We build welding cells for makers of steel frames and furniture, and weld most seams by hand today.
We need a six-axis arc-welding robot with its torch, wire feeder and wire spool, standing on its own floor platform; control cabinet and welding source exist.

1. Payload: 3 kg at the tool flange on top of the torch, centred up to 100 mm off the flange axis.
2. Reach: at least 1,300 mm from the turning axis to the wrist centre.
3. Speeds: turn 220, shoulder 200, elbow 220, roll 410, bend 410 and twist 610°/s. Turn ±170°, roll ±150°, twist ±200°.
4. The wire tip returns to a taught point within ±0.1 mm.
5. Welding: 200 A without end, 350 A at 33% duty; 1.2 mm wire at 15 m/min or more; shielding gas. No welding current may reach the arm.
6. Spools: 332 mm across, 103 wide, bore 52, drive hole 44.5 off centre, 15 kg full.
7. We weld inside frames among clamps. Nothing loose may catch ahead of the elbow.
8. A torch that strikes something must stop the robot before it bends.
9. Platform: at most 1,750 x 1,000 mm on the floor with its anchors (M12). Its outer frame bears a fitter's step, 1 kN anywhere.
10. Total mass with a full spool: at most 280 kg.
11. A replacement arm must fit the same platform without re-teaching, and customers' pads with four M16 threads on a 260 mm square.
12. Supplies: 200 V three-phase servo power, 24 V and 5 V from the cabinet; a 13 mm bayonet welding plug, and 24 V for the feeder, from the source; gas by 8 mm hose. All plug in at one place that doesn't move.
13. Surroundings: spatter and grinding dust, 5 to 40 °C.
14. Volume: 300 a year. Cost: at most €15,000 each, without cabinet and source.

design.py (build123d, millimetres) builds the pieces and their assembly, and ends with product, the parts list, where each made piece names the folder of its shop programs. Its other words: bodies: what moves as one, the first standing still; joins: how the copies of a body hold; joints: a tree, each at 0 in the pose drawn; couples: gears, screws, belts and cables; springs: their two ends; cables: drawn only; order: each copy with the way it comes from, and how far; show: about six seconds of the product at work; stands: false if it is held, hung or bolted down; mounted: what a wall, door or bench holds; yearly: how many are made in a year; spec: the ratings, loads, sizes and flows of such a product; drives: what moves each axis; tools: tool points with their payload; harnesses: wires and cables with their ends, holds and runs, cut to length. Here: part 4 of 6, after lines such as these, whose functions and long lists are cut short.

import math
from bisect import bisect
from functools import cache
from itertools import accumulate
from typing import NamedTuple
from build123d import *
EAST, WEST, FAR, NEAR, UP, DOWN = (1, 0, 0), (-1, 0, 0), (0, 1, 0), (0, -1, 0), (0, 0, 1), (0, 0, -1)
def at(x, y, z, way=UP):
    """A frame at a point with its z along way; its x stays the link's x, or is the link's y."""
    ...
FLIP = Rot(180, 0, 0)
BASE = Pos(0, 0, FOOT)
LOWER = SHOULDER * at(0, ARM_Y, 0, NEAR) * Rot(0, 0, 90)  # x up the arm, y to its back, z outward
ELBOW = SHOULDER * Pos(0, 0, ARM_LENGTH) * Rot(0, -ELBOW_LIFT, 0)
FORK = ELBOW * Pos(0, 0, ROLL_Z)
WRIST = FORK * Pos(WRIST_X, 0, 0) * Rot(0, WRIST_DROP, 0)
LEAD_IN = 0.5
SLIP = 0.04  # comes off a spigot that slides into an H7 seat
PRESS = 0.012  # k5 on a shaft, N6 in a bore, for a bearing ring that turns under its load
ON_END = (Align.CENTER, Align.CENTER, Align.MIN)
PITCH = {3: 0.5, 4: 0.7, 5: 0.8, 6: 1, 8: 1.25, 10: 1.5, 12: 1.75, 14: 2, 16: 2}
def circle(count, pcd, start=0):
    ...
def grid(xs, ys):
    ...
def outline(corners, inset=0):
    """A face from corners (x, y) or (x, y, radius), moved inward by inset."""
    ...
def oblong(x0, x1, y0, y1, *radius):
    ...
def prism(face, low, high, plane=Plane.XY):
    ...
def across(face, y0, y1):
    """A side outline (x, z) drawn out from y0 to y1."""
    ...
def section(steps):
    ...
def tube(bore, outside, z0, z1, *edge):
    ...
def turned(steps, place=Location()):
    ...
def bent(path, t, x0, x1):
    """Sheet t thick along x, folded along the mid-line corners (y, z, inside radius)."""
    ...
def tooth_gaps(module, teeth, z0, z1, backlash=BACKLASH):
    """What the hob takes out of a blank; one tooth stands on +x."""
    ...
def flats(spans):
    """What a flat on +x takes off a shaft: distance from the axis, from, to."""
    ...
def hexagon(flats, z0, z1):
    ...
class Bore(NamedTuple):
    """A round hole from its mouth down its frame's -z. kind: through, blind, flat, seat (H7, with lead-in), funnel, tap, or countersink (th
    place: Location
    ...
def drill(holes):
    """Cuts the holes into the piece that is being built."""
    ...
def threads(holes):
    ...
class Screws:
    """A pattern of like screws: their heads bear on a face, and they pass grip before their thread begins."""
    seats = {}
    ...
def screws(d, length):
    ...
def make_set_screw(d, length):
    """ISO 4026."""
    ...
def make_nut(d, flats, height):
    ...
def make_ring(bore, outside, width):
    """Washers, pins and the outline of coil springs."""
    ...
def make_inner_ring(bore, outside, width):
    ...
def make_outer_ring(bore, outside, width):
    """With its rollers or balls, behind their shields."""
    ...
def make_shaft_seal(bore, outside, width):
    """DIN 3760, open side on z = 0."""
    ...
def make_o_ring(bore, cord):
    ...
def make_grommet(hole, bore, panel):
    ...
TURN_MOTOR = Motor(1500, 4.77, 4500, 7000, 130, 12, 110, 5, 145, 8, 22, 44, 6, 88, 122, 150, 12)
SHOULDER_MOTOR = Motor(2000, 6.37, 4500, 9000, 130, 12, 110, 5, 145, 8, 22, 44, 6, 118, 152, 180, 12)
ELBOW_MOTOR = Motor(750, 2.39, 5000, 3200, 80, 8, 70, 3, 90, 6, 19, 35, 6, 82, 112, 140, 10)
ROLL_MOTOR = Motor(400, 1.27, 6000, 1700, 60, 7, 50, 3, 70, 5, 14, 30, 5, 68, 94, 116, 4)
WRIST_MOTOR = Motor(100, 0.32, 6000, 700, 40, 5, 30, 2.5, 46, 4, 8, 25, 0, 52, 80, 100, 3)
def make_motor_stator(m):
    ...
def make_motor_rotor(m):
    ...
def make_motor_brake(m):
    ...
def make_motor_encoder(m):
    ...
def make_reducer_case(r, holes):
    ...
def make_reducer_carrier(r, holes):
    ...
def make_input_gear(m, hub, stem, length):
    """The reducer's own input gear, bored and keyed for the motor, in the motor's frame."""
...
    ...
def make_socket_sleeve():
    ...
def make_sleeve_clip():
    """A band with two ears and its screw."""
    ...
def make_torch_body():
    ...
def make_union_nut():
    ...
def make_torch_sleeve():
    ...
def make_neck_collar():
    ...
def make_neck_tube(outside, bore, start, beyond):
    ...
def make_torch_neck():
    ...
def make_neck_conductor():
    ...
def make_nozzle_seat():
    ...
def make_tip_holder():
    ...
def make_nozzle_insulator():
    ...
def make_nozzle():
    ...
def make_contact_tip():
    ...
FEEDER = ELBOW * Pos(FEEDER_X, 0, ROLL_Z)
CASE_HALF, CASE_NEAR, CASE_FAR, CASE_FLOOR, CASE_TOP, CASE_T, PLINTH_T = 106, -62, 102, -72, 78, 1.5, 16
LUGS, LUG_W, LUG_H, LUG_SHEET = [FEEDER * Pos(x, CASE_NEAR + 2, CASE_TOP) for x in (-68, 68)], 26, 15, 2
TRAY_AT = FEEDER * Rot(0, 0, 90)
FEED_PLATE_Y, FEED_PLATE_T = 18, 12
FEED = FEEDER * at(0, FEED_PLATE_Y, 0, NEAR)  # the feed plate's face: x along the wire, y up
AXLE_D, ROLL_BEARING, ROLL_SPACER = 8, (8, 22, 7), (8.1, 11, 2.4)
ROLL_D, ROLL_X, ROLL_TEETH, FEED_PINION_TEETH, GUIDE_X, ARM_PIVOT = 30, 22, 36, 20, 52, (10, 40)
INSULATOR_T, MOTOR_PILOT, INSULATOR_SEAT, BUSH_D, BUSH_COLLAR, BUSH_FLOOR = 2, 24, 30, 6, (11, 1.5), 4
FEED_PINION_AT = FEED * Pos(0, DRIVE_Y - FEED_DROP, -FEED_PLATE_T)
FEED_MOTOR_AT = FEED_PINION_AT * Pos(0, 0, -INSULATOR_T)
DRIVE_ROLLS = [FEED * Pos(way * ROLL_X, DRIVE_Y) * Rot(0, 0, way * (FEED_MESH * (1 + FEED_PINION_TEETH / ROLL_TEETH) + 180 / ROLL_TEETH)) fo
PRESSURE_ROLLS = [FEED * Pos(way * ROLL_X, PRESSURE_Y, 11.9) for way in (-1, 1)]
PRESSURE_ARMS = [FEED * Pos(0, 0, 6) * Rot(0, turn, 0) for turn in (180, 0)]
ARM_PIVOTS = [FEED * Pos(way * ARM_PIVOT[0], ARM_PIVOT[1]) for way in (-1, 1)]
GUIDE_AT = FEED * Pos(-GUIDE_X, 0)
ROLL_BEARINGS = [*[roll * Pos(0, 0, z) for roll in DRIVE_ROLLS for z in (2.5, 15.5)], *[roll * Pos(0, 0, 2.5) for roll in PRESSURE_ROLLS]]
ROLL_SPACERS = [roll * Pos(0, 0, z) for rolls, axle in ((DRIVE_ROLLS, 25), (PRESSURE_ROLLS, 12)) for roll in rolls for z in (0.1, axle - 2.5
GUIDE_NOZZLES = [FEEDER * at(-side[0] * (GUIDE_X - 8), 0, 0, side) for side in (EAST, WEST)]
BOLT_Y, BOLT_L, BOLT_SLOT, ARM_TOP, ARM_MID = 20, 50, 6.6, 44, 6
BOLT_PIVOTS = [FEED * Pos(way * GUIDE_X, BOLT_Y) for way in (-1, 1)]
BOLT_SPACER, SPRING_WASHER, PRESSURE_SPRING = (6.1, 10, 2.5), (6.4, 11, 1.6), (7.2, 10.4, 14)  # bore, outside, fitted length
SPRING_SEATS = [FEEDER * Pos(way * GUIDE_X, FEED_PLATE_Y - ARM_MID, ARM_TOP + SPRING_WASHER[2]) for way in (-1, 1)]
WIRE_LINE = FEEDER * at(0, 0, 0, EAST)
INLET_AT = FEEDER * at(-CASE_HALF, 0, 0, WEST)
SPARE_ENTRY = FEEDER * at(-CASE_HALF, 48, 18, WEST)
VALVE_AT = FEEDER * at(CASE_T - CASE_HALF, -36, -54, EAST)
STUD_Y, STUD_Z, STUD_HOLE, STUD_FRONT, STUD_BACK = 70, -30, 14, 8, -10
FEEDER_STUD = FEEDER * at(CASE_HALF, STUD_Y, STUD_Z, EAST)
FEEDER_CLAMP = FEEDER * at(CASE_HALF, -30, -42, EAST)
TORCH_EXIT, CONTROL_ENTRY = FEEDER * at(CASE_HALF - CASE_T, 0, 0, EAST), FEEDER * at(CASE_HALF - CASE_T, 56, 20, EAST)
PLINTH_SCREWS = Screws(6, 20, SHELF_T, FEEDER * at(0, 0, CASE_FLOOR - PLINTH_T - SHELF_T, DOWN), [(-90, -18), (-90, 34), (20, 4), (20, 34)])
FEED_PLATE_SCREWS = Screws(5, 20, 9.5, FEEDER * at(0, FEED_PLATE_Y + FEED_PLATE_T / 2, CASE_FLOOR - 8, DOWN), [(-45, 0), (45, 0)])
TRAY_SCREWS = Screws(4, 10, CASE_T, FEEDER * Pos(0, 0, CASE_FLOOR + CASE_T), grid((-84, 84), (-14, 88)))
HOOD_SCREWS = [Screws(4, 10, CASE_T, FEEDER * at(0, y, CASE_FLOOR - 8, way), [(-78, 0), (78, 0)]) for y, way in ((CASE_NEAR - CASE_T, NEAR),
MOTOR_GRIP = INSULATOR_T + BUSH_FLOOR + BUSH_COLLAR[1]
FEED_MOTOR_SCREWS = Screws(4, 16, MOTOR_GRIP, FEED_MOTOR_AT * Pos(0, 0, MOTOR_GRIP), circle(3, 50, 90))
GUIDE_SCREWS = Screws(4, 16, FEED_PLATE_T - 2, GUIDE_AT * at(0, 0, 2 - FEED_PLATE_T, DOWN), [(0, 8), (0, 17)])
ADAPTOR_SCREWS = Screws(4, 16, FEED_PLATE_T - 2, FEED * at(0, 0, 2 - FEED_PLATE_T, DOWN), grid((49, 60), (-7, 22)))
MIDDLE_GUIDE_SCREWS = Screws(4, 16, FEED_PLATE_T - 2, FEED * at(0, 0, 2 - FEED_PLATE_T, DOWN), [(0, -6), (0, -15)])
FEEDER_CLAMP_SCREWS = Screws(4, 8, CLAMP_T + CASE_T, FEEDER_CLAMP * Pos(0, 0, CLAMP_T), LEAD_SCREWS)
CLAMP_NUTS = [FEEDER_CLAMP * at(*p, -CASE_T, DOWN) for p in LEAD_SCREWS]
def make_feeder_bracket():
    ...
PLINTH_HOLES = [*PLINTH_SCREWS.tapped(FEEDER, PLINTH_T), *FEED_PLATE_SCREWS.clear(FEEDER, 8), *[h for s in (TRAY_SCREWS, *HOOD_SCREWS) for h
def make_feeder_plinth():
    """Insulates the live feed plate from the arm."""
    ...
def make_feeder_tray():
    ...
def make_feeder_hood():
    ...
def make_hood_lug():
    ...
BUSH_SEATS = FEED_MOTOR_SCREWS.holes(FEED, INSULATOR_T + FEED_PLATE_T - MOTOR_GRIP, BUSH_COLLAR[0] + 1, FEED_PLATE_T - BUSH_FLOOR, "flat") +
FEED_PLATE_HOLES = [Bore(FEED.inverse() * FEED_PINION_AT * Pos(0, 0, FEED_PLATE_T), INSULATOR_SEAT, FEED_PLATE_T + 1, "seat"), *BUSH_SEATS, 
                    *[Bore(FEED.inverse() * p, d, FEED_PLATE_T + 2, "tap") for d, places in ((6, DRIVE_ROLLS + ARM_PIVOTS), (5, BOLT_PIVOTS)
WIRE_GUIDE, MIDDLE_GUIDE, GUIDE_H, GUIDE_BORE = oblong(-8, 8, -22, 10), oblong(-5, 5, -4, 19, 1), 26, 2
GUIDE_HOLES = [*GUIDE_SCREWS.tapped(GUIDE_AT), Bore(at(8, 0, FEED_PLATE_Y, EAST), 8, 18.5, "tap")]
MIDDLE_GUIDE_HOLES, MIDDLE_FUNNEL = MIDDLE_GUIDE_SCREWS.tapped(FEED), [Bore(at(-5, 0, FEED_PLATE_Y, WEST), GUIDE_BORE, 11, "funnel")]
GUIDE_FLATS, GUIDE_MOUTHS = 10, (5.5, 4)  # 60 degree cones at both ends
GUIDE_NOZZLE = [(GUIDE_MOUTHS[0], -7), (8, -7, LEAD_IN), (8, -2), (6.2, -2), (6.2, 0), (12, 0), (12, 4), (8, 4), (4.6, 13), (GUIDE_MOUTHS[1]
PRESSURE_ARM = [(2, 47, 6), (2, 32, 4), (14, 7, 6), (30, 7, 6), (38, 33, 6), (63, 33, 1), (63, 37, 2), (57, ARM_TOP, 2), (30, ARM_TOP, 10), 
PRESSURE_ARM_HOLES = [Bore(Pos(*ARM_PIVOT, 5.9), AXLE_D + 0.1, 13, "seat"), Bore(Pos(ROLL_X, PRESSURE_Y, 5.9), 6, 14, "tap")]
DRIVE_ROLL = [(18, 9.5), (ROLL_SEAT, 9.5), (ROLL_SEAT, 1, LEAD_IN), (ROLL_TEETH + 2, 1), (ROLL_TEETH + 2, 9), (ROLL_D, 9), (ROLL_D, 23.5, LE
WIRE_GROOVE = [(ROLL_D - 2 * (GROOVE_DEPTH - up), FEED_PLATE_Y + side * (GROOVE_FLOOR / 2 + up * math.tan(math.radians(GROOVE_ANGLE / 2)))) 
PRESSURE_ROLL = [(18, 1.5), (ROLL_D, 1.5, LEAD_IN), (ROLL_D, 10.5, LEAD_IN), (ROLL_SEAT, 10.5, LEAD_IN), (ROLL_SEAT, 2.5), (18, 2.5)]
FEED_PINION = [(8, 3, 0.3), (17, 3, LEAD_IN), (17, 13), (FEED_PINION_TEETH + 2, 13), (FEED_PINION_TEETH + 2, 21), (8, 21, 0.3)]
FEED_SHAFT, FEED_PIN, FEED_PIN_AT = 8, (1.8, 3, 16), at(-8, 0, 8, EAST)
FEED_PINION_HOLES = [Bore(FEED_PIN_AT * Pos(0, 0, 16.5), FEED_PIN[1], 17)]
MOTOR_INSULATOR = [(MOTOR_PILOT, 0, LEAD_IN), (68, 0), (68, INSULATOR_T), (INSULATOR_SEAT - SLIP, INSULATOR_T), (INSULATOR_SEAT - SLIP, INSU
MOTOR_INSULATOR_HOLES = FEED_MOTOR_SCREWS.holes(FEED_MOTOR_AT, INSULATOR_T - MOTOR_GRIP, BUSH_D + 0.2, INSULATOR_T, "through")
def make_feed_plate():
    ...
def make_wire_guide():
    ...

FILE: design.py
def make_middle_guide():
    with BuildPart() as guide:
        extrude(outline(MIDDLE_GUIDE), GUIDE_H)
        drill(MIDDLE_GUIDE_HOLES + MIDDLE_FUNNEL)
    return guide.part


def make_guide_nozzle():
    with BuildPart() as nozzle:
        revolve(section(GUIDE_NOZZLE), Axis.Z)
        add(hexagon(GUIDE_FLATS, -7, 13), mode=Mode.INTERSECT)
    return nozzle.part


def make_tension_bolt():
    """DIN 444 B, M6."""
    with BuildPart() as bolt:
        Cylinder(7, 7)
        add(turned([(0, 0), (6, 0), (6, BOLT_L, 0.6), (0, BOLT_L)], at(0, 0, 0, FAR)))
        Hole(3.03)
    return bolt.part


def make_tension_knob():
    """DIN 466, M6."""
    with BuildPart() as knob:
        revolve(section([(6, 0), (12, 0), (12, 7.8), (24, 7.8, LEAD_IN), (24, 13.8, LEAD_IN), (6, 13.8)]), Axis.Z)
    return knob.part


def make_pressure_arm():
    with BuildPart() as arm:
        extrude(outline(PRESSURE_ARM), 5.9, both=True)
        add(across(outline(oblong(GUIDE_X - BOLT_SLOT / 2, 80, -BOLT_SLOT / 2, BOLT_SLOT / 2, BOLT_SLOT / 2)), BOLT_Y, ARM_TOP), mode=Mode.SUBTRACT)
        drill(PRESSURE_ARM_HOLES)
    return arm.part


def make_drive_roll():
    with BuildPart() as roll:
        revolve(section(DRIVE_ROLL), Axis.Z)
        revolve(section(WIRE_GROOVE), Axis.Z, mode=Mode.SUBTRACT)
        add(tooth_gaps(1, ROLL_TEETH, 1, 9), mode=Mode.SUBTRACT)
    return roll.part


def make_pressure_roll():
    with BuildPart() as roll:
        revolve(section(PRESSURE_ROLL), Axis.Z)
    return roll.part


def make_feed_pinion():
    with BuildPart() as pinion:
        revolve(section(FEED_PINION), Axis.Z)
        drill(FEED_PINION_HOLES)
        add(tooth_gaps(1, FEED_PINION_TEETH, 13, 21), mode=Mode.SUBTRACT)
    return pinion.part


def make_motor_insulator():
    with BuildPart() as flange:
        revolve(section(MOTOR_INSULATOR), Axis.Z)
        drill(MOTOR_INSULATOR_HOLES)
    return flange.part


def make_insulating_bush():
    collar, high = BUSH_COLLAR
    with BuildPart() as bush:
        revolve(section([(4.2, 0.2 - MOTOR_GRIP), (BUSH_D, 0.2 - MOTOR_GRIP), (BUSH_D, -high), (collar, -high), (collar, 0), (4.2, 0)]), Axis.Z)
    return bush.part


def make_pressure_spring():
    return make_ring(*PRESSURE_SPRING)


def make_shoulder_screw(d, length):
    """ISO 7379."""
    m, tail, relief, head, high = {6: (5, 9.5, 3.86, 10, 4.5), 8: (6, 11, 4.58, 13, 5.5)}[d]
    with BuildPart() as screw:
        revolve(section([(0, -tail), (m, -tail, 0.6), (m, -2.6), (relief, -2.6), (relief, 0), (d, 0, 0.24), (d, length - 2), (d - 0.48, length - 2), (d - 0.48, length), (head, length), (head, length + high, 0.52), (0, length + high)]), Axis.Z)
        add(hexagon(d / 2, length + 2.2, length + 6), mode=Mode.SUBTRACT)
    return screw.part


FEED_MOTOR_THREADS = FEED_MOTOR_SCREWS.tapped(FEED_MOTOR_AT)
FEED_MOTOR_MOUTH = at(0, 32, -50, FAR)


def make_feed_motor():
    with BuildPart() as motor:
        revolve(section([(0, -68), (40, -68, 2), (40, -58), (56, -58, 2), (56, -24), (64, -24, 1), (64, 0, 1), (24 - SLIP, 0), (24 - SLIP, 2, LEAD_IN), (8.1, 2), (8.1, -20), (0, -20)]), Axis.Z)
        add(FEED_MOTOR_MOUTH * prism(outline(oblong(-7, 7, -5, 5)), -8, 0))
        drill(FEED_MOTOR_THREADS)
    return motor.part


def make_feed_motor_shaft():
    with BuildPart() as shaft:
        revolve(section(tube(0, FEED_SHAFT, -19.9, 21 + INSULATOR_T, 0.3)), Axis.Z)
        drill([h._replace(place=Pos(0, 0, INSULATOR_T) * h.place) for h in FEED_PINION_HOLES])
    return shaft.part


# The adaptor is one block, screwed to the feed plate: the outlet nozzle sits in its rear, and the torch cable's power pin plugs into its front
ADAPTOR_FRONT, ADAPTOR_H, PIN_BORES, PIN_NOSE, PIN_REAR = 90, 34, ((14, 53), (16, 75)), 57, 122  # bores: diameter, floor
CLAMP_X, GAS_X, PIN_FLAT, LINK_SCREW_X, LINK_SCREW_Z = 65, 79, 6.3, 79, -16
ADAPTOR = oblong(GUIDE_X - 8, ADAPTOR_FRONT, -28, 12)
ADAPTOR_GAS, GAS_FITTING_L = FEED * Pos(GAS_X, 0, ADAPTOR_H) * Rot(0, 0, -120), 13
GAS_ELBOW = at(GAS_FITTING_L, 0, 8, EAST)
PIN_SCREW = Screws(6, 12, 12 + FEED_PLATE_Y + PIN_FLAT - ADAPTOR_H, FEED * Pos(0, 0, FEED_PLATE_Y + PIN_FLAT + 12), [(CLAMP_X, 0)])  # its tip lies in the pin's notch: it clamps, clocks and retains it
LINK_T, LINK_HALF, WELD_LUG_T = 2.5, 12, 3  # 60 mm2 of copper
LINK_SCREW = Screws(8, 16, LINK_T + ELBOW_WASHER[2], FEEDER * at(LINK_SCREW_X, FEED_PLATE_Y + LINK_T + ELBOW_WASHER[2], LINK_SCREW_Z, FAR), [(0, 0)])
ADAPTOR_HOLES = [*[Bore(at(mouth, 0, FEED_PLATE_Y, EAST), d, mouth - floor, "seat") for (d, floor), mouth in zip(PIN_BORES, (PIN_BORES[1][1], ADAPTOR_FRONT))], Bore(at(GUIDE_X - 8, 0, FEED_PLATE_Y, WEST), 8, 11.5, "tap"),
                 Bore(Pos(CLAMP_X, 0, ADAPTOR_H), 6, 12, "tap"), Bore(Pos(GAS_X, 0, ADAPTOR_H), 5, 10.5, "tap"), *ADAPTOR_SCREWS.tapped(FEED), *LINK_SCREW.tapped(FEED)]
PIN_RINGS = [((11, 1.5), 72), ((13, 1.5), 85)]  # size and place; the gas enters between them, and neither passes a cross hole


def sealed_land(bore, ring_z):
    return [(bore - SLIP, ring_z - 1), (bore - 2.4, ring_z - 1), (bore - 2.4, ring_z + 1), (bore - SLIP, ring_z + 1)]


POWER_PIN = [(WIRE_BORE, PIN_NOSE + 9), (8, PIN_NOSE + 9), (8, PIN_NOSE + 0.8), (10.5, PIN_NOSE + 0.8), (10.5, PIN_NOSE), (14 - SLIP, PIN_NOSE, LEAD_IN), *sealed_land(14, PIN_RINGS[0][1]), (14 - SLIP, 82), (16 - SLIP, 82, LEAD_IN),
             *sealed_land(16, PIN_RINGS[1][1]), (16 - SLIP, ADAPTOR_FRONT), (17.5, ADAPTOR_FRONT), (17.5, PIN_REAR, LEAD_IN), *cable_tail(PIN_REAR, -1)[::-1]]
PIN_SIGNAL = at(0, 8, 96, FAR)
# One coated spiral liner runs from this nipple to the contact tip; the nipple screws into the pin, onto a face seal
LINER_D, LINER_BORE, LINER_START, LINER_RING = 4, 2, GUIDE_X - 0.5, (8, 1)

LINER_NIPPLE = [(4.5, LINER_START), (6, LINER_START), (6, PIN_NOSE - 3), (12.5, PIN_NOSE - 3), (12.5, PIN_NOSE), (8, PIN_NOSE), (8, PIN_NOSE + 7, LEAD_IN), (LINER_D, PIN_NOSE + 7), (LINER_D, PIN_NOSE - 2), (LINER_BORE, PIN_NOSE - 2), (LINER_BORE, LINER_START + 2.2)]


def make_torch_adaptor():
    with BuildPart() as adaptor:
        extrude(outline(ADAPTOR), ADAPTOR_H)
        drill(ADAPTOR_HOLES)
    return adaptor.part


def make_power_pin():
    """The torch cable's plug, slim enough to pass J4; the two signal cores end at a socket in its insulated boot."""
    with BuildPart() as pin:
        revolve(section(POWER_PIN), Axis.Z)
        add([Rot(0, 0, 180) * notch for notch in flats([(PIN_FLAT, CLAMP_X - 3.2, CLAMP_X + 3.2)])], mode=Mode.SUBTRACT)
        add(PIN_SIGNAL * prism(outline(oblong(-6, 6, -4, 4)), 0, 2), mode=Mode.SUBTRACT)
        drill([Bore(at(-7, 0, GAS_X, WEST), 3, 14)])
    return pin.part


def make_liner_nipple():
    with BuildPart() as nipple:
        revolve(section(LINER_NIPPLE), Axis.Z)
        add(hexagon(11.5, LINER_START, PIN_NOSE + 7), mode=Mode.INTERSECT)
    return nipple.part


def make_gas_fitting():
    with BuildPart() as fitting:
        revolve(section([(0, -4), (5, -4, LEAD_IN), (5, 0), (8, 0), (8, GAS_FITTING_L, LEAD_IN), (0, GAS_FITTING_L)]), Axis.Z)
        add(hexagon(9, 0, 3))
        add(turned(tube(0, 9, -GAS_FITTING_L, 0), GAS_ELBOW))
        drill([Bore(at(0, 0, -4, DOWN), 2.5, 13, "flat"), Bore(GAS_ELBOW, 4, GAS_FITTING_L, "flat")])
    return fitting.part


RELIEF_L, RELIEF_GRIP = 42, 10


def make_torch_relief():
    """It lies round the pin's boot, and its nose keeps the cable from kinking there."""
    with BuildPart() as relief:
        revolve(section([(18, -2), (29, -2, 1), (29, 0), (25, 0), (25, CASE_T), (29, CASE_T), (29, CASE_T + 2, 1), (23, CASE_T + 2), (20, RELIEF_L), (15.6, RELIEF_L), (15.6, RELIEF_L - RELIEF_GRIP), (18, RELIEF_L - 2 * RELIEF_GRIP)]), Axis.Z)
    return relief.part


def make_entry_cap():
    with BuildPart() as cap:
        revolve(section([(21, -CASE_T - 2), (29, -CASE_T - 2, 1), (29, -CASE_T), (25, -CASE_T), (25, 0), (34, 0), (33, 20, 2), (0, 20), (0, 17), (21, 17)]), Axis.Z)
    return cap.part


def make_weld_stud():
    """Insulated M8 feed-through terminal."""
    with BuildPart() as stud:
        revolve(section([(0, STUD_FRONT + 12), (8, STUD_FRONT + 12, LEAD_IN), (8, STUD_FRONT), (24, STUD_FRONT, 2), (24, 0), (STUD_HOLE, 0), (STUD_HOLE, STUD_BACK), (8, STUD_BACK), (8, STUD_BACK - 12, LEAD_IN), (0, STUD_BACK - 12)]), Axis.Z)
    return stud.part


LINK_X, LINK_MID = CASE_HALF + STUD_BACK, FEED_PLATE_Y + LINK_T / 2
LINK_SIDE = [(0, LINK_SCREW_Z + LINK_HALF), (38, LINK_SCREW_Z + LINK_HALF, 6), (58, STUD_Z + LINK_HALF, 6), (STUD_Y + 12, STUD_Z + LINK_HALF, 3), (STUD_Y + 12, STUD_Z - LINK_HALF, 3), (50, STUD_Z - LINK_HALF, 6),
             (30, LINK_SCREW_Z - LINK_HALF, 3), (0, LINK_SCREW_Z - LINK_HALF)]
CAP_NUTS = [FEEDER_STUD * at(0, 0, STUD_BACK - LINK_T, DOWN), FEEDER_STUD * Pos(0, 0, STUD_FRONT + WELD_LUG_T)]
WELD_LUG_AT = FEEDER_STUD * Rot(0, 0, 14)  # lug and boot point at the lead's clamp
BOOT_BORE, BOOT_WALL, BOOT_H, BOOT_REACH = 22.8, 2, 28, 52


def make_weld_link():
    """Drops onto the stud with its forked end."""
    with BuildPart() as link:
        add(Rot(0, -90, 0) * bent([(LINK_MID, 12 - LINK_SCREW_X), (LINK_MID, LINK_T / 2 - LINK_X, LINK_T), (STUD_Y + 14, LINK_T / 2 - LINK_X)], LINK_T, -50, 50))
        add(prism(outline(LINK_SIDE), 0, CASE_HALF, Plane.YZ), mode=Mode.INTERSECT)
        add(prism(Pos(STUD_Y, STUD_Z) * outline(oblong(-4.2, 4.2, -20, 4.2, 4.2)), 0, CASE_HALF, Plane.YZ), mode=Mode.SUBTRACT)
        drill(LINK_SCREW.clear(FEEDER))
    return link.part


def make_terminal_boot():
    """Its cup grips the stud's insulator, and its snout reaches past the lug's barrel onto the insulated ropes."""
    snout = at(0, 0, BOOT_H / 2 - BOOT_WALL, WEST)
    with BuildPart() as boot:
        revolve(section([(0, 0), (BOOT_BORE + 2 * BOOT_WALL, 0), (BOOT_BORE + 2 * BOOT_WALL, BOOT_H, 2), (0, BOOT_H)]), Axis.Z)
        add(turned(tube(0, 23, 0, BOOT_REACH, LEAD_IN), snout))
        add([turned([(0, 0), (BOOT_BORE, 0), (BOOT_BORE, BOOT_H - BOOT_WALL, 1), (0, BOOT_H - BOOT_WALL)]), turned(tube(0, 20, 0, BOOT_REACH), snout)], mode=Mode.SUBTRACT)
    return boot.part


def make_cap_nut():
    with BuildPart() as nut:
        add(hexagon(13, 0, 8))
        add(turned(tube(0, 12.5, 6, 14, 2)))
        drill([Bore(FLIP, 8, 11, "flat")])
    return nut.part


VALVE_L, VALVE_MOUTH, VALVE_FEED = 40, at(0, 40, 16, FAR), at(20, 0, 16, EAST)


def make_gas_valve():
    """The arm's hose feeds it from the side. The barb outside is a second inlet, behind a non-return valve."""
    with BuildPart() as valve:
        revolve(section([(4, -26), (8, -26), (10, -20), (8, -20), (10, -14), (12, -14), (12, 0), (22, 0), (22, 30, 1), (6, 30), (6, VALVE_L), (4, VALVE_L)]), Axis.Z)
        add(VALVE_MOUTH * prism(outline(oblong(-11, 11, -12, 12, 3)), -32, 0))  # coil
        add(turned(tube(4, 10, -12, 0, LEAD_IN), VALVE_FEED))
        drill([Bore(VALVE_FEED, 3, 20, "flat")])
    return valve.part


COUPLING_L = 108
COUPLING = [(9, -15, 1), (16, -15, 1), (16, 0), (26, 0, LEAD_IN), (26, 6), (15, COUPLING_L), (9, COUPLING_L)]


def make_conduit_coupling():
    """A gland that grips the conduit; its long relief gives way to a knock."""
    with BuildPart() as coupling:
        revolve(section(COUPLING), Axis.Z)
    return coupling.part


# ---------------------------------------------------------------- Spool; depths, hub and brake
SPOOL_X, SPOOL_Z, SPOOL_D, SPOOL_W, GUARD_D, MAST_TOP = -251, 353, 332, 103, 266, 542
SPOOL = BASE * at(SPOOL_X, TUB_FAR + BRACKET_T, SPOOL_Z, FAR)  # z = 0 on the bracket's far face
HUB_BACK, SPOOL_SEAT = 14, 26
SPOOL_FACE = SPOOL_SEAT + SPOOL_W
WIRE_Y = TUB_FAR + BRACKET_T + SPOOL_SEAT + SPOOL_W / 2
SOLE_MID, MAST_MID, HEAD_MID = TUB_TOP + BRACKET_T / 2, TUB_FAR + BRACKET_T / 2, MAST_TOP - BRACKET_T / 2
SPOOL_BRACKET = [(TUB_NEAR + 4, SOLE_MID), (MAST_MID, SOLE_MID, BRACKET_T), (MAST_MID, HEAD_MID, BRACKET_T), (WIRE_Y + 24, HEAD_MID)]
MAST = [(-402, MAST_TOP + 5), (-402, 428, 4), (-238, TUB_TOP + 14, 4), (-238, TUB_TOP - 5), (-112, TUB_TOP - 5), (-112, TUB_TOP + 14, 4), (-304, 474, 4), (-304, MAST_TOP + 5)]
MAST_COUPLING = BASE * Pos(-366, WIRE_Y, MAST_TOP)
AXLE_SCREWS = Screws(8, 16, BRACKET_T + COVER_T, SPOOL * at(0, 0, -BRACKET_T, DOWN), circle(3, 60, 45))
BRAKE_Z, BRAKE_SPRING, HUB_PLAY = 63, (22, 27, 22), 0.3
AXLE_SHOULDER = BRAKE_Z + BRAKE_SPRING[2]
SPOOL_AXLE = [(0, COVER_T), (90, COVER_T, 1), (90, 12, LEAD_IN), (20, 12), (20, AXLE_SHOULDER, LEAD_IN), (12, AXLE_SHOULDER), (12, 104, 1), (0, 104)]
AXLE_HOLES = AXLE_SCREWS.tapped(SPOOL, 10)
# For the bore (50.5 to 53) and the drive hole (10, at 44.5) of EN ISO 544 spools
SPOOL_HUB = [(20.2, HUB_BACK, LEAD_IN), (108, HUB_BACK, 1), (108, SPOOL_SEAT, LEAD_IN), (50.2, SPOOL_SEAT), (50.2, SPOOL_FACE - 10), (48, SPOOL_FACE - 5), (48, SPOOL_FACE + 15, 1), (40, SPOOL_FACE + 15), (40, 60), (20.2, 60)]
DRIVE_PIN_X, DRIVE_PIN = 44.5, [(0, -7), (9.1, -7, LEAD_IN), (9.1, 7), (6, 12), (0, 12)]
HUB_HOLES = [Bore(Pos(DRIVE_PIN_X, 0, SPOOL_SEAT), 9, 7, "blind")]
HUB_NUT = [(48, SPOOL_FACE, LEAD_IN), (76, SPOOL_FACE, 1), (76, SPOOL_FACE + 14, 2), (48, SPOOL_FACE + 14, LEAD_IN)]
THRUST_COLLAR = [(29, BRAKE_Z + HUB_PLAY), (37, BRAKE_Z + HUB_PLAY, LEAD_IN), (37, AXLE_SHOULDER + 3, LEAD_IN), (12.2, AXLE_SHOULDER + 3), (12.2, AXLE_SHOULDER), (29, AXLE_SHOULDER)]


def make_spool_bracket():
    with BuildPart() as bracket:
        add(bent(SPOOL_BRACKET, BRACKET_T, -402, -112))
        add(across(outline(MAST), -300, 300), mode=Mode.INTERSECT)
        fillet(bracket.edges().filter_by(Axis.Z).group_by(Axis.Y)[0].sort_by(Axis.X)[0], 48)
        drill([*SPOOL_FOOT_SCREWS.clear(BASE), *AXLE_SCREWS.clear(BASE), Bore(BASE.inverse() * MAST_COUPLING, 16.5, BRACKET_T)])
    return bracket.part


def make_spool_guard():
    with BuildPart() as guard:
        Cylinder(GUARD_D / 2, COVER_T, align=ON_END)
        drill(AXLE_SCREWS.clear(SPOOL))
    return guard.part


def make_spool_axle():
    with BuildPart() as axle:
        revolve(section(SPOOL_AXLE), Axis.Z)
        drill(AXLE_HOLES)
    return axle.part


def make_friction_washer():
    with BuildPart() as washer:
        Cylinder(30, 2, align=ON_END)
        Hole(10.25)
    return washer.part


def make_spool_hub():
    with BuildPart() as hub:
        revolve(section(SPOOL_HUB), Axis.Z)
        drill(HUB_HOLES)
    return hub.part


def make_hub_nut():
    with BuildPart() as nut:
        revolve(section(HUB_NUT), Axis.Z)
    return nut.part


def make_drive_pin():
    with BuildPart() as pin:
        revolve(section(DRIVE_PIN), Axis.Z)
    return pin.part


def make_thrust_collar():
    with BuildPart() as collar:
        revolve(section(THRUST_COLLAR), Axis.Z)
    return collar.part


def make_brake_spring():
    return make_ring(*BRAKE_SPRING)


def make_spool():
    half = [(52, 0), (110, 0), (110, 2), (284, 2), (284, 1), (308, 1), (308, 0), (SPOOL_D, 0, 1.5), (SPOOL_D, 6, 1), (200, 6)]
    with BuildPart() as spool:
        revolve(section([*half, *[(d, SPOOL_W - z, *edge) for d, z, *edge in half[::-1]]]), Axis.Z)
        drill([Bore(at(DRIVE_PIN_X, 0, 0, DOWN), 11, 15, "flat")])
    return spool.part


M4_SET_SCREWS = [*[p * PULLEY_SET_SCREW for p in (*MOTOR_PULLEYS, *DRIVEN_PULLEYS)], J4_PINION_AT * J4_PINION_HOLES[0].place * Pos(0, 0, -1), WRIST * SPACER_LOCK * Pos(0, 0, -0.12)]
M3_SET_SCREWS = [*[J5 * CUP_AT * h.place * Pos(0, 0, z) for h, z in zip(GENERATOR_THREADS, (-2.9, -2.4))],
                 *[gear * holes[0].place * Pos(0, 0, z) for gear, holes, z in zip((BEVEL_PINION_AT, J6_PINION_AT), BEVEL_THREADS, (-1, -0.5))]]


# ---------------------------------------------------------------- Assembly
def copies(piece, places):
    return [place * piece for place in places]


if __name__ == "__main__":
    assembly = Compound(children=[
        BASE * make_robot_pad(),  # Robot pad-1
        *copies(make_side_rail(), [Pos(PLATFORM_X, way * (PLATFORM_W - RAIL_W) / 2, LEG_H + RAIL_H / 2) for way in (-1, 1)]),  # Side rail
        *copies(make_end_rail(), [Pos(PLATFORM_X + way * (PLATFORM_L - RAIL_W) / 2, 0, LEG_H + RAIL_H / 2) * Rot(0, 0, 90) for way in (-1, 1)]),  # End rail
        *copies(make_bearer(), [Pos(PAD_X + way * (PAD_L + BEARER_W) / 2, 0, LEG_H + BEARER_H / 2) * Rot(0, 0, 90) for way in (-1, 1)]),  # Bearer
        *copies(make_rail_cap(), [at(PLATFORM_X + x * (PLATFORM_L / 2 - TUBE_WALL), y * (PLATFORM_W - RAIL_W) / 2, LEG_H + RAIL_H / 2, (x, 0, 0)) for x, y in grid((-1, 1), (-1, 1))]),  # Rail cap
        *copies(make_leg(), [leg * Pos(0, 0, (LEG_H + SOLE_T) / 2) * Rot(90, 0, 90) for leg in LEGS]),  # Leg
        *copies(make_sole_plate(), LEGS),  # Sole plate
        Pos(0, 0, LEG_H + BEARER_H) * make_deck(),  # Deck-1
        BASE * Pos(*DOWELS[0], -DOWEL_SUNK) * make_ring(0, DOWEL_D, DOWEL_L),  # Base dowel-1

        BASE * at(*DOWELS[1], 0, DOWN) * Rot(0, 0, 90) * make_diamond_pin(DOWEL_D + PRESS, DOWEL_SUNK, BASE_DIAMOND_HEAD, BASE_DIAMOND_LAND),  # Base diamond pin-1
        BASE * make_base(),  # Base-1
        *copies(make_j1_buffer(), J1_BUFFERS),  # J1 buffer
        *copies(make_set_screw(10, 8), [BASE * p for p in DRIVER_PLUGS]),  # Driver plug
        CABLE_TUBE_AT * make_cable_tube(),  # Cable tube-1
        J1 * make_reducer_carrier(J1_REDUCER, J1_CARRIER_HOLES),  # J1 reducer carrier-1
        J1 * make_reducer_case(J1_REDUCER, J1_CASE_SCREWS.clear(J1)),  # J1 reducer case-1
        J1 * make_j1_sun(),  # J1 reducer sun-1
        J1_WHEEL_AT * make_centre_gear(),  # Centre gear-1
        BASE * Pos(0, 0, J1_BEARING_Z) * make_inner_ring(*RING_BEARING),  # Centre bearing inner ring-1
        BASE * Pos(0, 0, J1_BEARING_Z) * make_outer_ring(*RING_BEARING),  # Centre bearing outer ring-1
        BASE * Pos(0, 0, J1_SEAL_Z) * make_shaft_seal(*J1_SEAL),  # J1 seal-1
        J1_MOTOR * make_motor_stator(TURN_MOTOR),  # J1 motor stator-1
        J1_ROTOR * make_motor_rotor(TURN_MOTOR),  # J1 motor rotor-1
        J1_MOTOR * make_motor_brake(TURN_MOTOR),  # J1 motor brake-1
        J1_MOTOR * make_motor_encoder(TURN_MOTOR),  # J1 motor encoder-1
        J1_PINION_AT * make_j1_pinion(),  # J1 pinion-1
        J1_PINION_AT * Pos(0, 0, -2) * make_ring(6.4, 30, 2),  # End washer-1
        PANEL_AT * make_connector_panel(),  # Connector panel-1
        INLETS[0] * make_inlet(INLET_LENGTHS[0], INLET_FIXINGS[0], {4: HEAVY_PINS, 2: LIGHT_PINS}),  # Power inlet-1
        INLETS[1] * make_inlet(INLET_LENGTHS[1], INLET_FIXINGS[1], {2: SIGNAL_PINS}),  # Inlet-1
        WELD_INLET * make_weld_inlet(),  # Weld inlet-1
        WELD_INLET * at(0, 0, -PANEL_T, DOWN) * make_nut(WELD_INLET_HOLE, 24, 6),  # Inlet nut-1
        CONTROL_SOCKET * at(0, 0, -PANEL_T, DOWN) * make_nut(SOCKET_HOLE, 19, 4),  # Socket nut-1
        CONTROL_SOCKET * make_control_socket(),  # Control socket-1
        GAS_INLET * make_gas_inlet(),  # Gas inlet-1
        GAS_INLET * at(0, 0, -PANEL_T, DOWN) * make_nut(GAS_INLET_HOLE, 13, 4),  # Gas nut-1
        *copies(make_ring(5.3, 10, LOCK_WASHER_T), LOCK_WASHERS),  # Lock washer
        *copies(make_standoff(), STANDOFFS),  # Standoff
        BOARD_AT * make_encoder_board(),  # Encoder board-1
        BASE * make_turning_body(),  # Turning body-1
        CABLE_COVER_AT * make_cable_cover(),  # Cable cover-1
        CABLE_COVER_AT * Pos(*LEAD_EXIT) * make_cover_grommet(),  # Cover grommet-1
        CABLE_COVER_AT * Pos(*SPARE_EXIT) * make_grommet(25, 0, COVER_T),  # Blind grommet-1
        *copies(make_trunk_clamp(), (BASE_CLAMP, TUB_CLAMP)),  # Trunk clamp
        *copies(make_arm_clamp(), (*ARM_CLAMPS, GALLERY_CLAMP)),  # Arm clamp
        *copies(make_lead_clamp(), (*LEAD_CLAMPS, FEEDER_CLAMP)),  # Lead clamp
        J2 * make_reducer_case(J2_REDUCER, J2_CASE_SCREWS.clear(J2)),  # J2 reducer case-1
        J2_OUTPUT * make_reducer_carrier(J2_REDUCER, J2_OUTPUT_SCREWS.tapped(J2_OUTPUT)),  # J2 reducer carrier-1
        J2_MOTOR * make_motor_stator(SHOULDER_MOTOR),  # J2 motor stator-1
        J2_MOTOR * make_motor_rotor(SHOULDER_MOTOR),  # J2 motor rotor-1
        J2_MOTOR * make_motor_brake(SHOULDER_MOTOR),  # J2 motor brake-1
        J2_MOTOR * make_motor_encoder(SHOULDER_MOTOR),  # J2 motor encoder-1
        J2_MOTOR * make_input_gear(SHOULDER_MOTOR, J2_SEAL[0], 21, J2_GEAR_L),  # J2 input gear-1
        J2_SEAL_AT * make_shaft_seal(*J2_SEAL),  # J2 seal-1
        LOWER * make_lower_arm(),  # Lower arm-1
        *copies(make_ring(*HUB_WASHER), [p * FLIP for p in J2_OUTPUT_SCREWS.places]),  # Hub washer
        *copies(make_ring(*ELBOW_WASHER), [p * FLIP for p in J3_OUTPUT_SCREWS.places]),  # Elbow washer
        J2_STOP_SCREW.face * make_ring(*J2_BUFFER),  # J2 buffer-1
        ELBOW * make_elbow_housing(),  # Elbow housing-1
        DOME_AT * make_elbow_dome(),  # Elbow dome-1
        *copies(make_tie_bracket(), (TIE_BRACKET_AT, BARREL_TIE_AT)),  # Tie bracket
        *copies(make_cable_bush(), BUSHES),  # Cable bush
        *copies(make_port_plug(), AIR_PORTS),  # Port plug
        J3 * make_reducer_case(J3_REDUCER, J3_CASE_SCREWS.clear(J3)),  # J3 reducer case-1
        J3_OUTPUT * make_reducer_carrier(J3_REDUCER, J3_OUTPUT_SCREWS.tapped(J3_OUTPUT)),  # J3 reducer carrier-1
        J3_MOTOR * make_input_gear(ELBOW_MOTOR, J3_SEAL[0], 18, J3_GEAR_L),  # J3 input gear-1
        J3_SEAL_AT * make_shaft_seal(*J3_SEAL),  # J3 seal-1
        J3_MOTOR * make_motor_stator(ELBOW_MOTOR),  # J3 motor stator-1
        J3_MOTOR * make_motor_rotor(ELBOW_MOTOR),  # J3 motor rotor-1
        J3_MOTOR * make_motor_brake(ELBOW_MOTOR),  # J3 motor brake-1
        J3_MOTOR * make_motor_encoder(ELBOW_MOTOR),  # J3 motor encoder-1
        J4_MOTOR * make_motor_stator(ROLL_MOTOR),  # J4 motor stator-1
        J4_MOTOR * make_motor_rotor(ROLL_MOTOR),  # J4 motor rotor-1
        J4_MOTOR * make_motor_brake(ROLL_MOTOR),  # J4 motor brake-1
        J4_MOTOR * make_motor_encoder(ROLL_MOTOR),  # J4 motor encoder-1
        J4_PINION_AT * make_j4_pinion(),  # J4 pinion-1
        J4_WHEEL_AT * make_roll_gear(),  # Roll gear-1
        J4 * make_j4_reducer_housing(),  # J4 reducer housing-1
        J4 * make_j4_reducer_output(),  # J4 reducer output-1
        J4 * make_j4_reducer_input(),  # J4 reducer input-1
        ROLL_SHAFT_AT * make_roll_shaft(),  # Roll shaft-1
        ROLL_SHAFT_AT * make_guide_sleeve(),  # Guide sleeve-1
        ROLL_SHAFT_AT * make_sleeve_liner(),  # Sleeve liner-1
        J4_SEAL_AT * make_shaft_seal(*J4_SEAL),  # J4 seal-1
        FORK * make_fork(),  # Fork-1
        *copies(make_fork_plug(), [FORK * h.place for h in FORK_TOOLING]),  # Fork plug
        NEAR_COVER_AT * make_near_cover(),  # Near cover-1
        FAR_COVER_AT * make_far_cover(),  # Far cover-1
        TIE_ANGLE_AT * make_tie_angle(),  # Tie angle-1
        *copies(make_motor_stator(WRIST_MOTOR), (J5_MOTOR, J6_MOTOR)),  # Wrist motor stator
        *copies(make_motor_rotor(WRIST_MOTOR), (J5_MOTOR, J6_MOTOR)),  # Wrist motor rotor
        *copies(make_motor_brake(WRIST_MOTOR), (J5_MOTOR, J6_MOTOR)),  # Wrist motor brake
        *copies(make_motor_encoder(WRIST_MOTOR), (J5_MOTOR, J6_MOTOR)),  # Wrist motor encoder
        *copies(make_motor_plate(), MOTOR_PLATES),  # Motor plate
        *copies(make_pulley(MOTOR_TEETH), MOTOR_PULLEYS),  # Motor pulley
        DRIVEN_PULLEYS[0] * make_pulley(J5_TEETH),  # J5 pulley-1
        DRIVEN_PULLEYS[1] * make_pulley(J6_TEETH),  # J6 pulley-1
        BELTS[0] * make_belt(J5_BELT, J5_TEETH),  # J5 belt-1
        BELTS[1] * make_belt(J6_BELT, J6_TEETH),  # J6 belt-1
        J5 * make_j5_sleeve(),  # J5 sleeve-1
        J5 * CUP_AT * make_circular_spline(),  # Circular spline-1
        J5_OUTPUT * CUP_AT * make_flexspline(),  # Flexspline-1
        CLAMP_RING_AT * make_clamp_ring(),  # Clamp ring-1
        J5 * CUP_AT * make_wave_generator(),  # Wave generator-1
        J5 * make_j5_shaft(),  # J5 shaft-1
        J5 * make_j5_cap(),  # J5 cap-1
        J5 * Pos(0, 0, CAP_Y) * make_inner_ring(8, 16, 5),  # Cap bearing inner ring-1
        J5 * Pos(0, 0, CAP_Y) * make_outer_ring(8, 16, 5),  # Cap bearing outer ring-1
        J5 * Pos(0, 0, CUP_FLOOR - 3) * make_inner_ring(5, 11, 5),  # Pilot bearing inner ring-1
        J5 * Pos(0, 0, CUP_FLOOR - 3) * make_outer_ring(5, 11, 5),  # Pilot bearing outer ring-1
        *copies(make_inner_ring(*CROSSED_ROLLER), (J5 * Pos(0, 0, J5_BEARING_Y), J6 * Pos(0, 0, J6_BEARING_Z))),  # Crossed roller inner ring
        *copies(make_outer_ring(*CROSSED_ROLLER), (J5 * Pos(0, 0, J5_BEARING_Y), J6 * Pos(0, 0, J6_BEARING_Z))),  # Crossed roller outer ring
        WRIST * make_wrist_body(),  # Wrist body-1
        J6 * make_wrist_nose(),  # Wrist nose-1
        CROSS * make_trunnion(),  # Trunnion-1
        CROSS * Pos(0, 0, PRONG_PAD - RING_BEARING[2]) * make_inner_ring(*RING_BEARING),  # Trunnion bearing inner ring-1
        CROSS * Pos(0, 0, PRONG_PAD - RING_BEARING[2]) * make_outer_ring(*RING_BEARING),  # Trunnion bearing outer ring-1
        RETAINER_AT * make_bearing_retainer(),  # Bearing retainer-1
        CROSS * Pos(0, 0, PRONG_PAD) * make_ring(*BEARING_SHIM),  # Bearing shim-1
        CROSS_SHAFT_AT * make_cross_shaft(),  # Cross shaft-1
        CROSS * Pos(0, 0, CROSS_BEARING_Z) * make_inner_ring(*CROSS_BEARING),  # Cross bearing inner ring-1
        CROSS * Pos(0, 0, CROSS_BEARING_Z) * make_outer_ring(*CROSS_BEARING),  # Cross bearing outer ring-1
        *copies(make_inner_ring(*SMALL_BEARING), SMALL_BEARINGS),  # Small bearing inner ring
        *copies(make_outer_ring(*SMALL_BEARING), SMALL_BEARINGS),  # Small bearing outer ring
        BEVEL_PINION_AT * make_bevel_gear(BEVEL_PINION_TEETH, BEVEL_WHEEL_TEETH, 5, CROSS_BEARING_Z - PINION_SHIM[2] - J6_CENTRES, BEVEL_THREADS[0]),  # Bevel pinion-1
        J6_PINION_AT * make_bevel_gear(BEVEL_WHEEL_TEETH, BEVEL_PINION_TEETH, 6, PINION_FLOOR - WHEEL_SHIM[2], BEVEL_THREADS[1]),  # Bevel wheel-1
        CROSS * at(0, 0, CROSS_BEARING_Z, DOWN) * make_ring(*PINION_SHIM),  # Pinion shim-1
        SMALL_BEARINGS[0] * FLIP * make_ring(*WHEEL_SHIM),  # Wheel shim-1
        J6_PINION_AT * make_j6_pinion(),  # J6 pinion-1
        J6_PINION_AT * make_pinion_spacer(),  # Pinion spacer-1
        J6 * make_hollow_shaft(),  # Hollow shaft-1
        J6 * Pos(0, 0, NOSE_FACE - J6_SEAL[2]) * make_shaft_seal(*J6_SEAL),  # J6 seal-1
        J6_REAR_SEAL_AT * make_shaft_seal(*J6_REAR_SEAL),  # J6 rear seal-1
        J6 * make_tool_flange(),  # Tool flange-1
        J6 * Pos(*TOOL_DOWEL, TOOL_FACE - 4.5) * make_ring(0, 4, 8),  # Tool dowel-1
        J6 * make_torch_mount(),  # Torch mount-1
        J6 * make_lead_shell(),  # Lead shell-1
        J6 * make_torch_strut(),  # Torch strut-1
        *copies(make_ring(0, 3, 2 * DOWEL_HALF), [J6 * p * Pos(0, 0, -DOWEL_HALF) for p in STRUT_DOWELS]),  # Strut dowel
        J6 * SENSOR_DOWELS[0] * Pos(0, 0, -DOWEL_HALF) * make_ring(0, 4, 2 * DOWEL_HALF),  # Sensor dowel-1
        J6 * DIAMOND_AT * make_diamond_pin(4, DOWEL_HALF, DIAMOND_HEAD, DIAMOND_LAND),  # Diamond pin-1
        *copies(make_ring(*FOOT_WASHER), [p * FLIP for p in STRUT_FOOT_SCREWS.places]),  # Strut washer
        J6 * make_shock_sensor(),  # Shock sensor-1
        J6 * make_sensor_insulator(),  # Sensor insulator-1
        J6 * make_sensor_core(),  # Sensor core-1
        J6 * Pos(0, 0, BAND_Z) * make_ring(*CONTACT_BAND),  # Sensor contact band-1
        J6 * make_power_socket(),  # Power socket-1
        *copies(make_o_ring(*STUD_RING), [J6 * Pos(0, 0, z + STUD_RING_Z) for z in (SENSOR_REAR, SOCKET_REAR)]),  # Socket ring
        J6 * make_swivel_housing(),  # Swivel housing-1
        J6 * make_swivel_stem(),  # Swivel stem-1
        J6 * make_socket_sleeve(),  # Socket sleeve-1
        J6 * Pos(0, 0, SLEEVE_CLIP_Z) * make_sleeve_clip(),  # Sleeve clip-1
        J6 * make_torch_body(),  # Torch body-1
        J6 * Pos(0, 0, NECK_RING_Z) * make_o_ring(10, 1.5),  # Neck ring-1
        J6 * make_union_nut(),  # Union nut-1
        J6 * make_torch_sleeve(),  # Torch sleeve-1
        J6 * make_neck_collar(),  # Neck collar-1
        J6 * make_torch_neck(),  # Torch neck-1
        J6 * make_neck_tube(*SLEEVING),  # Neck sleeving-1
        J6 * make_neck_conductor(),  # Neck conductor-1
        NECK_END * make_nozzle_seat(),  # Nozzle seat-1
        NECK_END * make_tip_holder(),  # Tip holder-1
        NECK_END * make_nozzle_insulator(),  # Nozzle insulator-1
        NECK_END * make_nozzle(),  # Nozzle-1
        NECK_END * make_contact_tip(),  # Contact tip-1
        ELBOW * make_feeder_bracket(),  # Feeder bracket-1
        FEEDER * make_feeder_plinth(),  # Feeder plinth-1
        TRAY_AT * make_feeder_tray(),  # Feeder tray-1
        FEEDER * make_feeder_hood(),  # Feeder hood-1
        *copies(make_hood_lug(), LUGS),  # Hood lug
        FEED * make_feed_plate(),  # Feed plate-1
        FEED_MOTOR_AT * make_feed_motor(),  # Feed motor-1
        FEED_MOTOR_AT * make_feed_motor_shaft(),  # Feed motor shaft-1
        FEED_MOTOR_AT * make_motor_insulator(),  # Motor insulator-1
        *copies(make_insulating_bush(), FEED_MOTOR_SCREWS.places),  # Insulating bush
        FEED_PINION_AT * make_feed_pinion(),  # Feed pinion-1
        FEED_PINION_AT * FEED_PIN_AT * make_ring(*FEED_PIN),  # Pinion pin-1
        *copies(make_drive_roll(), DRIVE_ROLLS),  # Drive roll
        *copies(make_pressure_roll(), PRESSURE_ROLLS),  # Pressure roll
        *copies(make_pressure_arm(), PRESSURE_ARMS),  # Pressure arm
        GUIDE_AT * make_wire_guide(),  # Wire guide-1
        *copies(make_guide_nozzle(), GUIDE_NOZZLES),  # Guide nozzle
        FEED * make_middle_guide(),  # Middle guide-1
        *copies(make_inner_ring(*ROLL_BEARING), ROLL_BEARINGS),  # Roll bearing inner ring
        *copies(make_outer_ring(*ROLL_BEARING), ROLL_BEARINGS),  # Roll bearing outer ring
        *copies(make_ring(*ROLL_SPACER), ROLL_SPACERS),  # Roll spacer
        *copies(make_shoulder_screw(AXLE_D, 25), DRIVE_ROLLS),  # Roll axle
        *copies(make_shoulder_screw(AXLE_D, 12), (*ARM_PIVOTS, *PRESSURE_ROLLS)),  # Arm axle
        *copies(make_pressure_spring(), SPRING_SEATS),  # Pressure spring
        *copies(make_ring(*SPRING_WASHER), [seat * FLIP for seat in SPRING_SEATS]),  # Spring washer
        *copies(make_tension_bolt(), [pivot * Pos(0, 0, ARM_MID) for pivot in BOLT_PIVOTS]),  # Tension bolt
        *copies(make_tension_knob(), [seat * Pos(0, 0, PRESSURE_SPRING[2]) for seat in SPRING_SEATS]),  # Tension knob
        *copies(make_shoulder_screw(6, 10), BOLT_PIVOTS),  # Bolt axle
        *copies(make_ring(*BOLT_SPACER), BOLT_PIVOTS),  # Bolt spacer
        FEED * make_torch_adaptor(),  # Torch adaptor-1
        ADAPTOR_GAS * make_gas_fitting(),  # Gas fitting-1
        WIRE_LINE * make_power_pin(),  # Power pin-1
        WIRE_LINE * Pos(0, 0, PIN_RINGS[0][1]) * make_o_ring(*PIN_RINGS[0][0]),  # Pin nose ring-1
        WIRE_LINE * Pos(0, 0, PIN_RINGS[1][1]) * make_o_ring(*PIN_RINGS[1][0]),  # Pin collar ring-1
        WIRE_LINE * make_liner_nipple(),  # Liner nipple-1
        WIRE_LINE * Pos(0, 0, PIN_NOSE + 0.4) * make_o_ring(*LINER_RING),  # Liner ring-1
        LINK_SCREW.face * FLIP * make_ring(*ELBOW_WASHER),  # Link washer-1
        FEEDER_STUD * make_weld_stud(),  # Weld stud-1
        FEEDER_STUD * at(0, 0, -CASE_T, DOWN) * make_nut(STUD_HOLE, 19, 5),  # Stud nut-1
        FEEDER * make_weld_link(),  # Weld link-1
        *copies(make_cap_nut(), CAP_NUTS),  # Cap nut
        WELD_LUG_AT * make_terminal_boot(),  # Terminal boot-1
        VALVE_AT * make_gas_valve(),  # Gas valve-1
        VALVE_AT * at(0, 0, -CASE_T, DOWN) * make_nut(12, 15, 5),  # Valve nut-1
        CONTROL_ENTRY * make_grommet(25, 21, CASE_T),  # Feeder grommet-1
        SPARE_ENTRY * make_entry_cap(),  # Entry cap-1
        TORCH_EXIT * make_torch_relief(),  # Torch relief-1
        *copies(make_nut(4, 7, 3.2), CLAMP_NUTS),  # Clamp nut
        *copies(make_conduit_coupling(), (INLET_AT, MAST_COUPLING)),  # Conduit coupling
        *copies(make_nut(16, 24, 8), (INLET_AT * at(0, 0, -CASE_T, DOWN), MAST_COUPLING * at(0, 0, -BRACKET_T, DOWN))),  # Coupling nut

        BASE * make_spool_bracket(),  # Spool bracket-1
        SPOOL * make_spool_guard(),  # Spool guard-1
        SPOOL * make_spool_axle(),  # Spool axle-1
        SPOOL * Pos(0, 0, 12) * make_friction_washer(),  # Friction washer-1
        SPOOL * make_spool_hub(),  # Spool hub-1
        SPOOL * HUB_HOLES[0].place * make_drive_pin(),  # Drive pin-1
        SPOOL * Pos(0, 0, BRAKE_Z - 3) * make_ring(21, 37, 3),  # Thrust washer-1
        SPOOL * Pos(0, 0, BRAKE_Z) * make_brake_spring(),  # Brake spring-1
        SPOOL * make_thrust_collar(),  # Thrust collar-1
        SPOOL * Pos(0, 0, AXLE_SHOULDER + 3) * make_nut(12, 18, 10.8),  # Brake nut-1
        SPOOL * Pos(0, 0, SPOOL_SEAT) * make_spool(),  # Spool-1
        SPOOL * Pos(0, 0, SPOOL_SEAT + 6) * make_ring(200, 262, SPOOL_W - 12),  # Wire coil-1
        SPOOL * make_hub_nut(),  # Hub nut-1
        *copies(make_set_screw(4, 5), M4_SET_SCREWS),  # Set screw M4
        *copies(make_set_screw(3, 3), M3_SET_SCREWS),  # Set screw M3
        *screws(3, 6),  # Screw M3x6
        *screws(3, 10),  # Screw M3x10
        *screws(3, 12),  # Screw M3x12
        *screws(3, 20),  # Screw M3x20
        *screws(4, 8),  # Screw M4x8
        *screws(4, 10),  # Screw M4x10
        *screws(4, 12),  # Screw M4x12
        *screws(4, 16),  # Screw M4x16
        *screws(4, 20),  # Screw M4x20
        *screws(4, 25),  # Screw M4x25
        *screws(5, 12),  # Screw M5x12
        *screws(5, 16),  # Screw M5x16
        *screws(5, 20),  # Screw M5x20
        *screws(6, 12),  # Screw M6x12
        *screws(6, 16),  # Screw M6x16
        *screws(6, 20),  # Screw M6x20
        *screws(6, 25),  # Screw M6x25
        *screws(6, 30),  # Screw M6x30
        *screws(6, 50),  # Screw M6x50
        *screws(8, 10),  # Screw M8x10
        *screws(8, 16),  # Screw M8x16
        *screws(8, 25),  # Screw M8x25
        *screws(8, 35),  # Screw M8x35
        *screws(8, 40),  # Screw M8x40
        *screws(10, 30),  # Screw M10x30
        *screws(10, 35),  # Screw M10x35
        *screws(12, 20),  # Screw M12x20
        *screws(14, 45),  # Screw M14x45
        *screws(16, 40),  # Screw M16x40
    ])


# ---------------------------------------------------------------- Product
BLUE, BLACK, OILED = "#1256d8 paint", "#2b2d2f paint", "blackened steel"
STEEL, SHEET, STAINLESS, C45, GEAR_STEEL, TOUGH_STEEL = "mild steel S235", "steel DC01", "stainless steel 304", "steel C45", "case-hardening steel 16MnCr5", "alloy steel 42CrMo4"
CAST, ALU, BRASS, ACETAL, PHENOLIC = "aluminium A356", "aluminium 6061-T6", "brass C360", "acetal (POM)", "phenolic laminate"  # the foundry treats all A356 to T6 before it is machined; that is no step of its own here
J1_UNIT = "cycloidal reducer 50C, hollow, 32.54 to 1, 490 N m"
J2_UNIT = "cycloidal reducer size 60, 121 to 1, 600 N m"
J3_UNIT = "cycloidal reducer 20E, 121 to 1, 167 N m"
J4_UNIT = "strain wave reducer, hollow unit 32, 50 to 1, 76 N m, bore 36"
J5_UNIT = "strain wave reducer, cup component set 17, 50 to 1, 16 N m"
FEED_UNIT = "gear motor with encoder, 24 V 60 W, 1.2 N m at 380 rpm"
CROSS_BEARING_UNIT = "double row angular contact ball bearing 30/8, 8 x 22 x 11, sealed, 2.6 kN static"
SMALL_BEARING_UNIT = "deep groove ball bearing 606, 6 x 17 x 6, 0.84 kN static"
WIRE_UNIT = "spool of copper-coated welding wire 1.2"
SENSOR_UNIT = "torch shock sensor, trips at 60 N, opening switch 24 V, with insulated 350 A core, contact band for a 10 mm neck conductor and keyed 16 mm neck seat"
TORCH_CABLE_UNIT = "through-arm torch cable 350 A, ready made, with power pin, and swivel with gas seal and two signal slip rings"


def thread(d, z0, z1, male=True, pitch=None, place=Location()):
    return {"male": male, "d": d, "pitch": pitch or PITCH[d], "from": point(place, 0, 0, z0), "to": point(place, 0, 0, z1)}


def point(frame, *p):
    return [round(v, 4) for v in (frame * Pos(*p)).position]


def way(frame, direction=UP):
    return [round(v, 7) for v in (frame * Pos(*direction)).position - frame.position]


def made(material, finish, holes=(), more=()):
    listed = [*threads(holes), *more]
    return {"material": material, "finish": finish, **({"threads": listed} if listed else {})}


def bought(name, finish, grams, holes=(), more=(), material="steel"):
    return {"bought": name, "grams": grams, **made(material, finish, holes, more)}


def rubber(name, grams, compound="NBR"):
    return bought(name, "black rubber", grams, material=f"rubber {compound}")


def seal(size):
    return rubber("rotary shaft seal {} x {} x {}, type A, FKM".format(*size), round(0.4 * size[1]), "FKM")


def pulley(teeth, grams):
    return bought(f"timing pulley HTD 3M, {teeth} teeth, 6 mm belt, bore 8", "aluminium", grams, PULLEY_THREAD, material="aluminium 6061")


def belt(length):
    return {**rubber(f"timing belt round-tooth 3 mm, 6 wide, endless, {length} long", 9, "CR"), "flexible": True}


def motor_part(m, part):
    share, finish = {"stator": (0.55, "black paint"), "rotor": (0.22, "bright steel"), "brake": (0.18, "black paint"), "encoder": (0.05, "black plastic")}[part]
    name = f"AC servomotor 200 V {m.watts} W, {m.torque} N m at 3000 rpm, {m.top_rpm} rpm top, flange {m.flange}, IP67 with shaft seal, 24 V brake and 17-bit multi-turn encoder"
    return bought(name, finish, round(share * m.grams), m.end_thread() if part == "rotor" else ())


PIECES = {
    "Robot pad": made(STEEL, BLUE, PAD_HOLES),
    "Side rail": made(STEEL, BLUE),
    "End rail": made(STEEL, BLUE),
    "Bearer": made(STEEL, BLUE),
    "Rail cap": made(STEEL, BLUE),
    "Leg": made(STEEL, BLUE),
    "Sole plate": made(STEEL, BLUE),
    "Deck": made(STEEL, BLUE),
    "Base dowel": {"bought": "ISO2338 12x30"},
    "Base diamond pin": bought("diamond locating pin, hardened and ground, shank 12 m6 x 14, head 11.94 x 14", "bright steel", 20),
    "Base": made("cast iron", BLUE, BASE_HOLES),
    "J1 buffer": bought("polyurethane buffer pad 20 x 10 x 5, 90 Shore A", "black rubber", 1.2, material="TPU"),
    "Driver plug": {"bought": "ISO4026 M10x8"},
    "Cable tube": made(C45, OILED),
    "J1 reducer carrier": bought(J1_UNIT, "bright steel", 8800, J1_CARRIER_HOLES),
    "J1 reducer case": bought(J1_UNIT, "grey steel", 5200),
    "J1 reducer sun": bought(J1_UNIT, "bright steel", 600, J1_SUN_HOLES),
    "Centre gear": made(GEAR_STEEL, "bright steel"),
    "Centre bearing inner ring": bought("thin section bearing 60 x 78 x 10, radial, 11.4 kN", "bright steel", 37),
    "Centre bearing outer ring": bought("thin section bearing 60 x 78 x 10, radial, 11.4 kN", "bright steel", 68),
    "J1 seal": seal(J1_SEAL),
    "J1 motor stator": motor_part(TURN_MOTOR, "stator"),
    "J1 motor rotor": motor_part(TURN_MOTOR, "rotor"),
    "J1 motor brake": motor_part(TURN_MOTOR, "brake"),
    "J1 motor encoder": motor_part(TURN_MOTOR, "encoder"),
    "J1 pinion": made(GEAR_STEEL, "bright steel"),
    "End washer": bought("shaft end washer 6.4 x 30 x 2", "black steel", 11),
    "Connector panel": made(STEEL, BLACK, PANEL_THREADS),
    "Power inlet": bought("heavy-duty bulkhead connector 16 B, modular insert, 9 contacts 40 A and 29 contacts 10 A, 250 V, coded", "dark grey paint", 380, material="aluminium"),
    "Inlet": bought("heavy-duty bulkhead connector 10 B, 42 pins, 250 V 10 A, coded", "dark grey paint", 260, material="aluminium"),
    "Weld inlet": bought("insulated welding panel socket, 13 mm bayonet, 400 A, keyed neck, screw clamp for 70 mm2", "black plastic", 70, (), [thread(WELD_INLET_HOLE, LEAD_IN - PANEL_T, -12, pitch=1)], material="brass"),
    "Inlet nut": bought("insulating panel nut M20 x 1", "black plastic", 1.5, (), [thread(WELD_INLET_HOLE, 0, 6, False, 1)], material="PA6-GF30"),
    "Socket nut": bought("panel nut M16 x 1", "nickel", 4, (), [thread(SOCKET_HOLE, 0, 4, False, 1)], material="brass"),
    "Control socket": bought("circular panel socket M17, 17 pins, 3.6 A, neck with a flat", "nickel", 30, (), [thread(SOCKET_HOLE, 0, -14, pitch=1)], material="brass"),
    "Gas inlet": bought("bulkhead union M10 x 1, hose barb 8 to push-in 6", "brass", 18, (), [thread(GAS_INLET_HOLE, 0, -11, pitch=1)], material="brass"),
    "Gas nut": bought("panel nut M10 x 1", "brass", 2.3, (), [thread(GAS_INLET_HOLE, 0, 4, False, 1)], material="brass"),
    "Lock washer": bought("serrated lock washer 5.3 x 10 x 0.6, DIN 6798 A", "zinc steel", 0.3),
    "Standoff": bought("hexagon standoff M3 x 10, male and female", "brass", 2, STANDOFF_THREAD, [thread(3, 0, -PANEL_T)], material="brass"),
    "Encoder board": made("FR4", "green"),
    "Turning body": made(CAST, BLUE, BODY_HOLES + TUB_CLAMP_HOLES),
    "Cable cover": made(SHEET, BLACK),
    "Cover grommet": rubber("split slide-in grommet 25 x 21, 2 mm panel", 4),
    "Blind grommet": rubber("blind grommet 25, 2 mm panel", 4),
    "Trunk clamp": made(STAINLESS, "stainless steel"),
    "Arm clamp": made(STAINLESS, "stainless steel"),
    "Lead clamp": made(STAINLESS, "stainless steel"),
    "J2 reducer case": bought(J2_UNIT, "grey steel", 3700),
    "J2 reducer carrier": bought(J2_UNIT, "bright steel", 5200, J2_OUTPUT_SCREWS.tapped(J2_OUTPUT)),
    "J2 motor stator": motor_part(SHOULDER_MOTOR, "stator"),
    "J2 motor rotor": motor_part(SHOULDER_MOTOR, "rotor"),
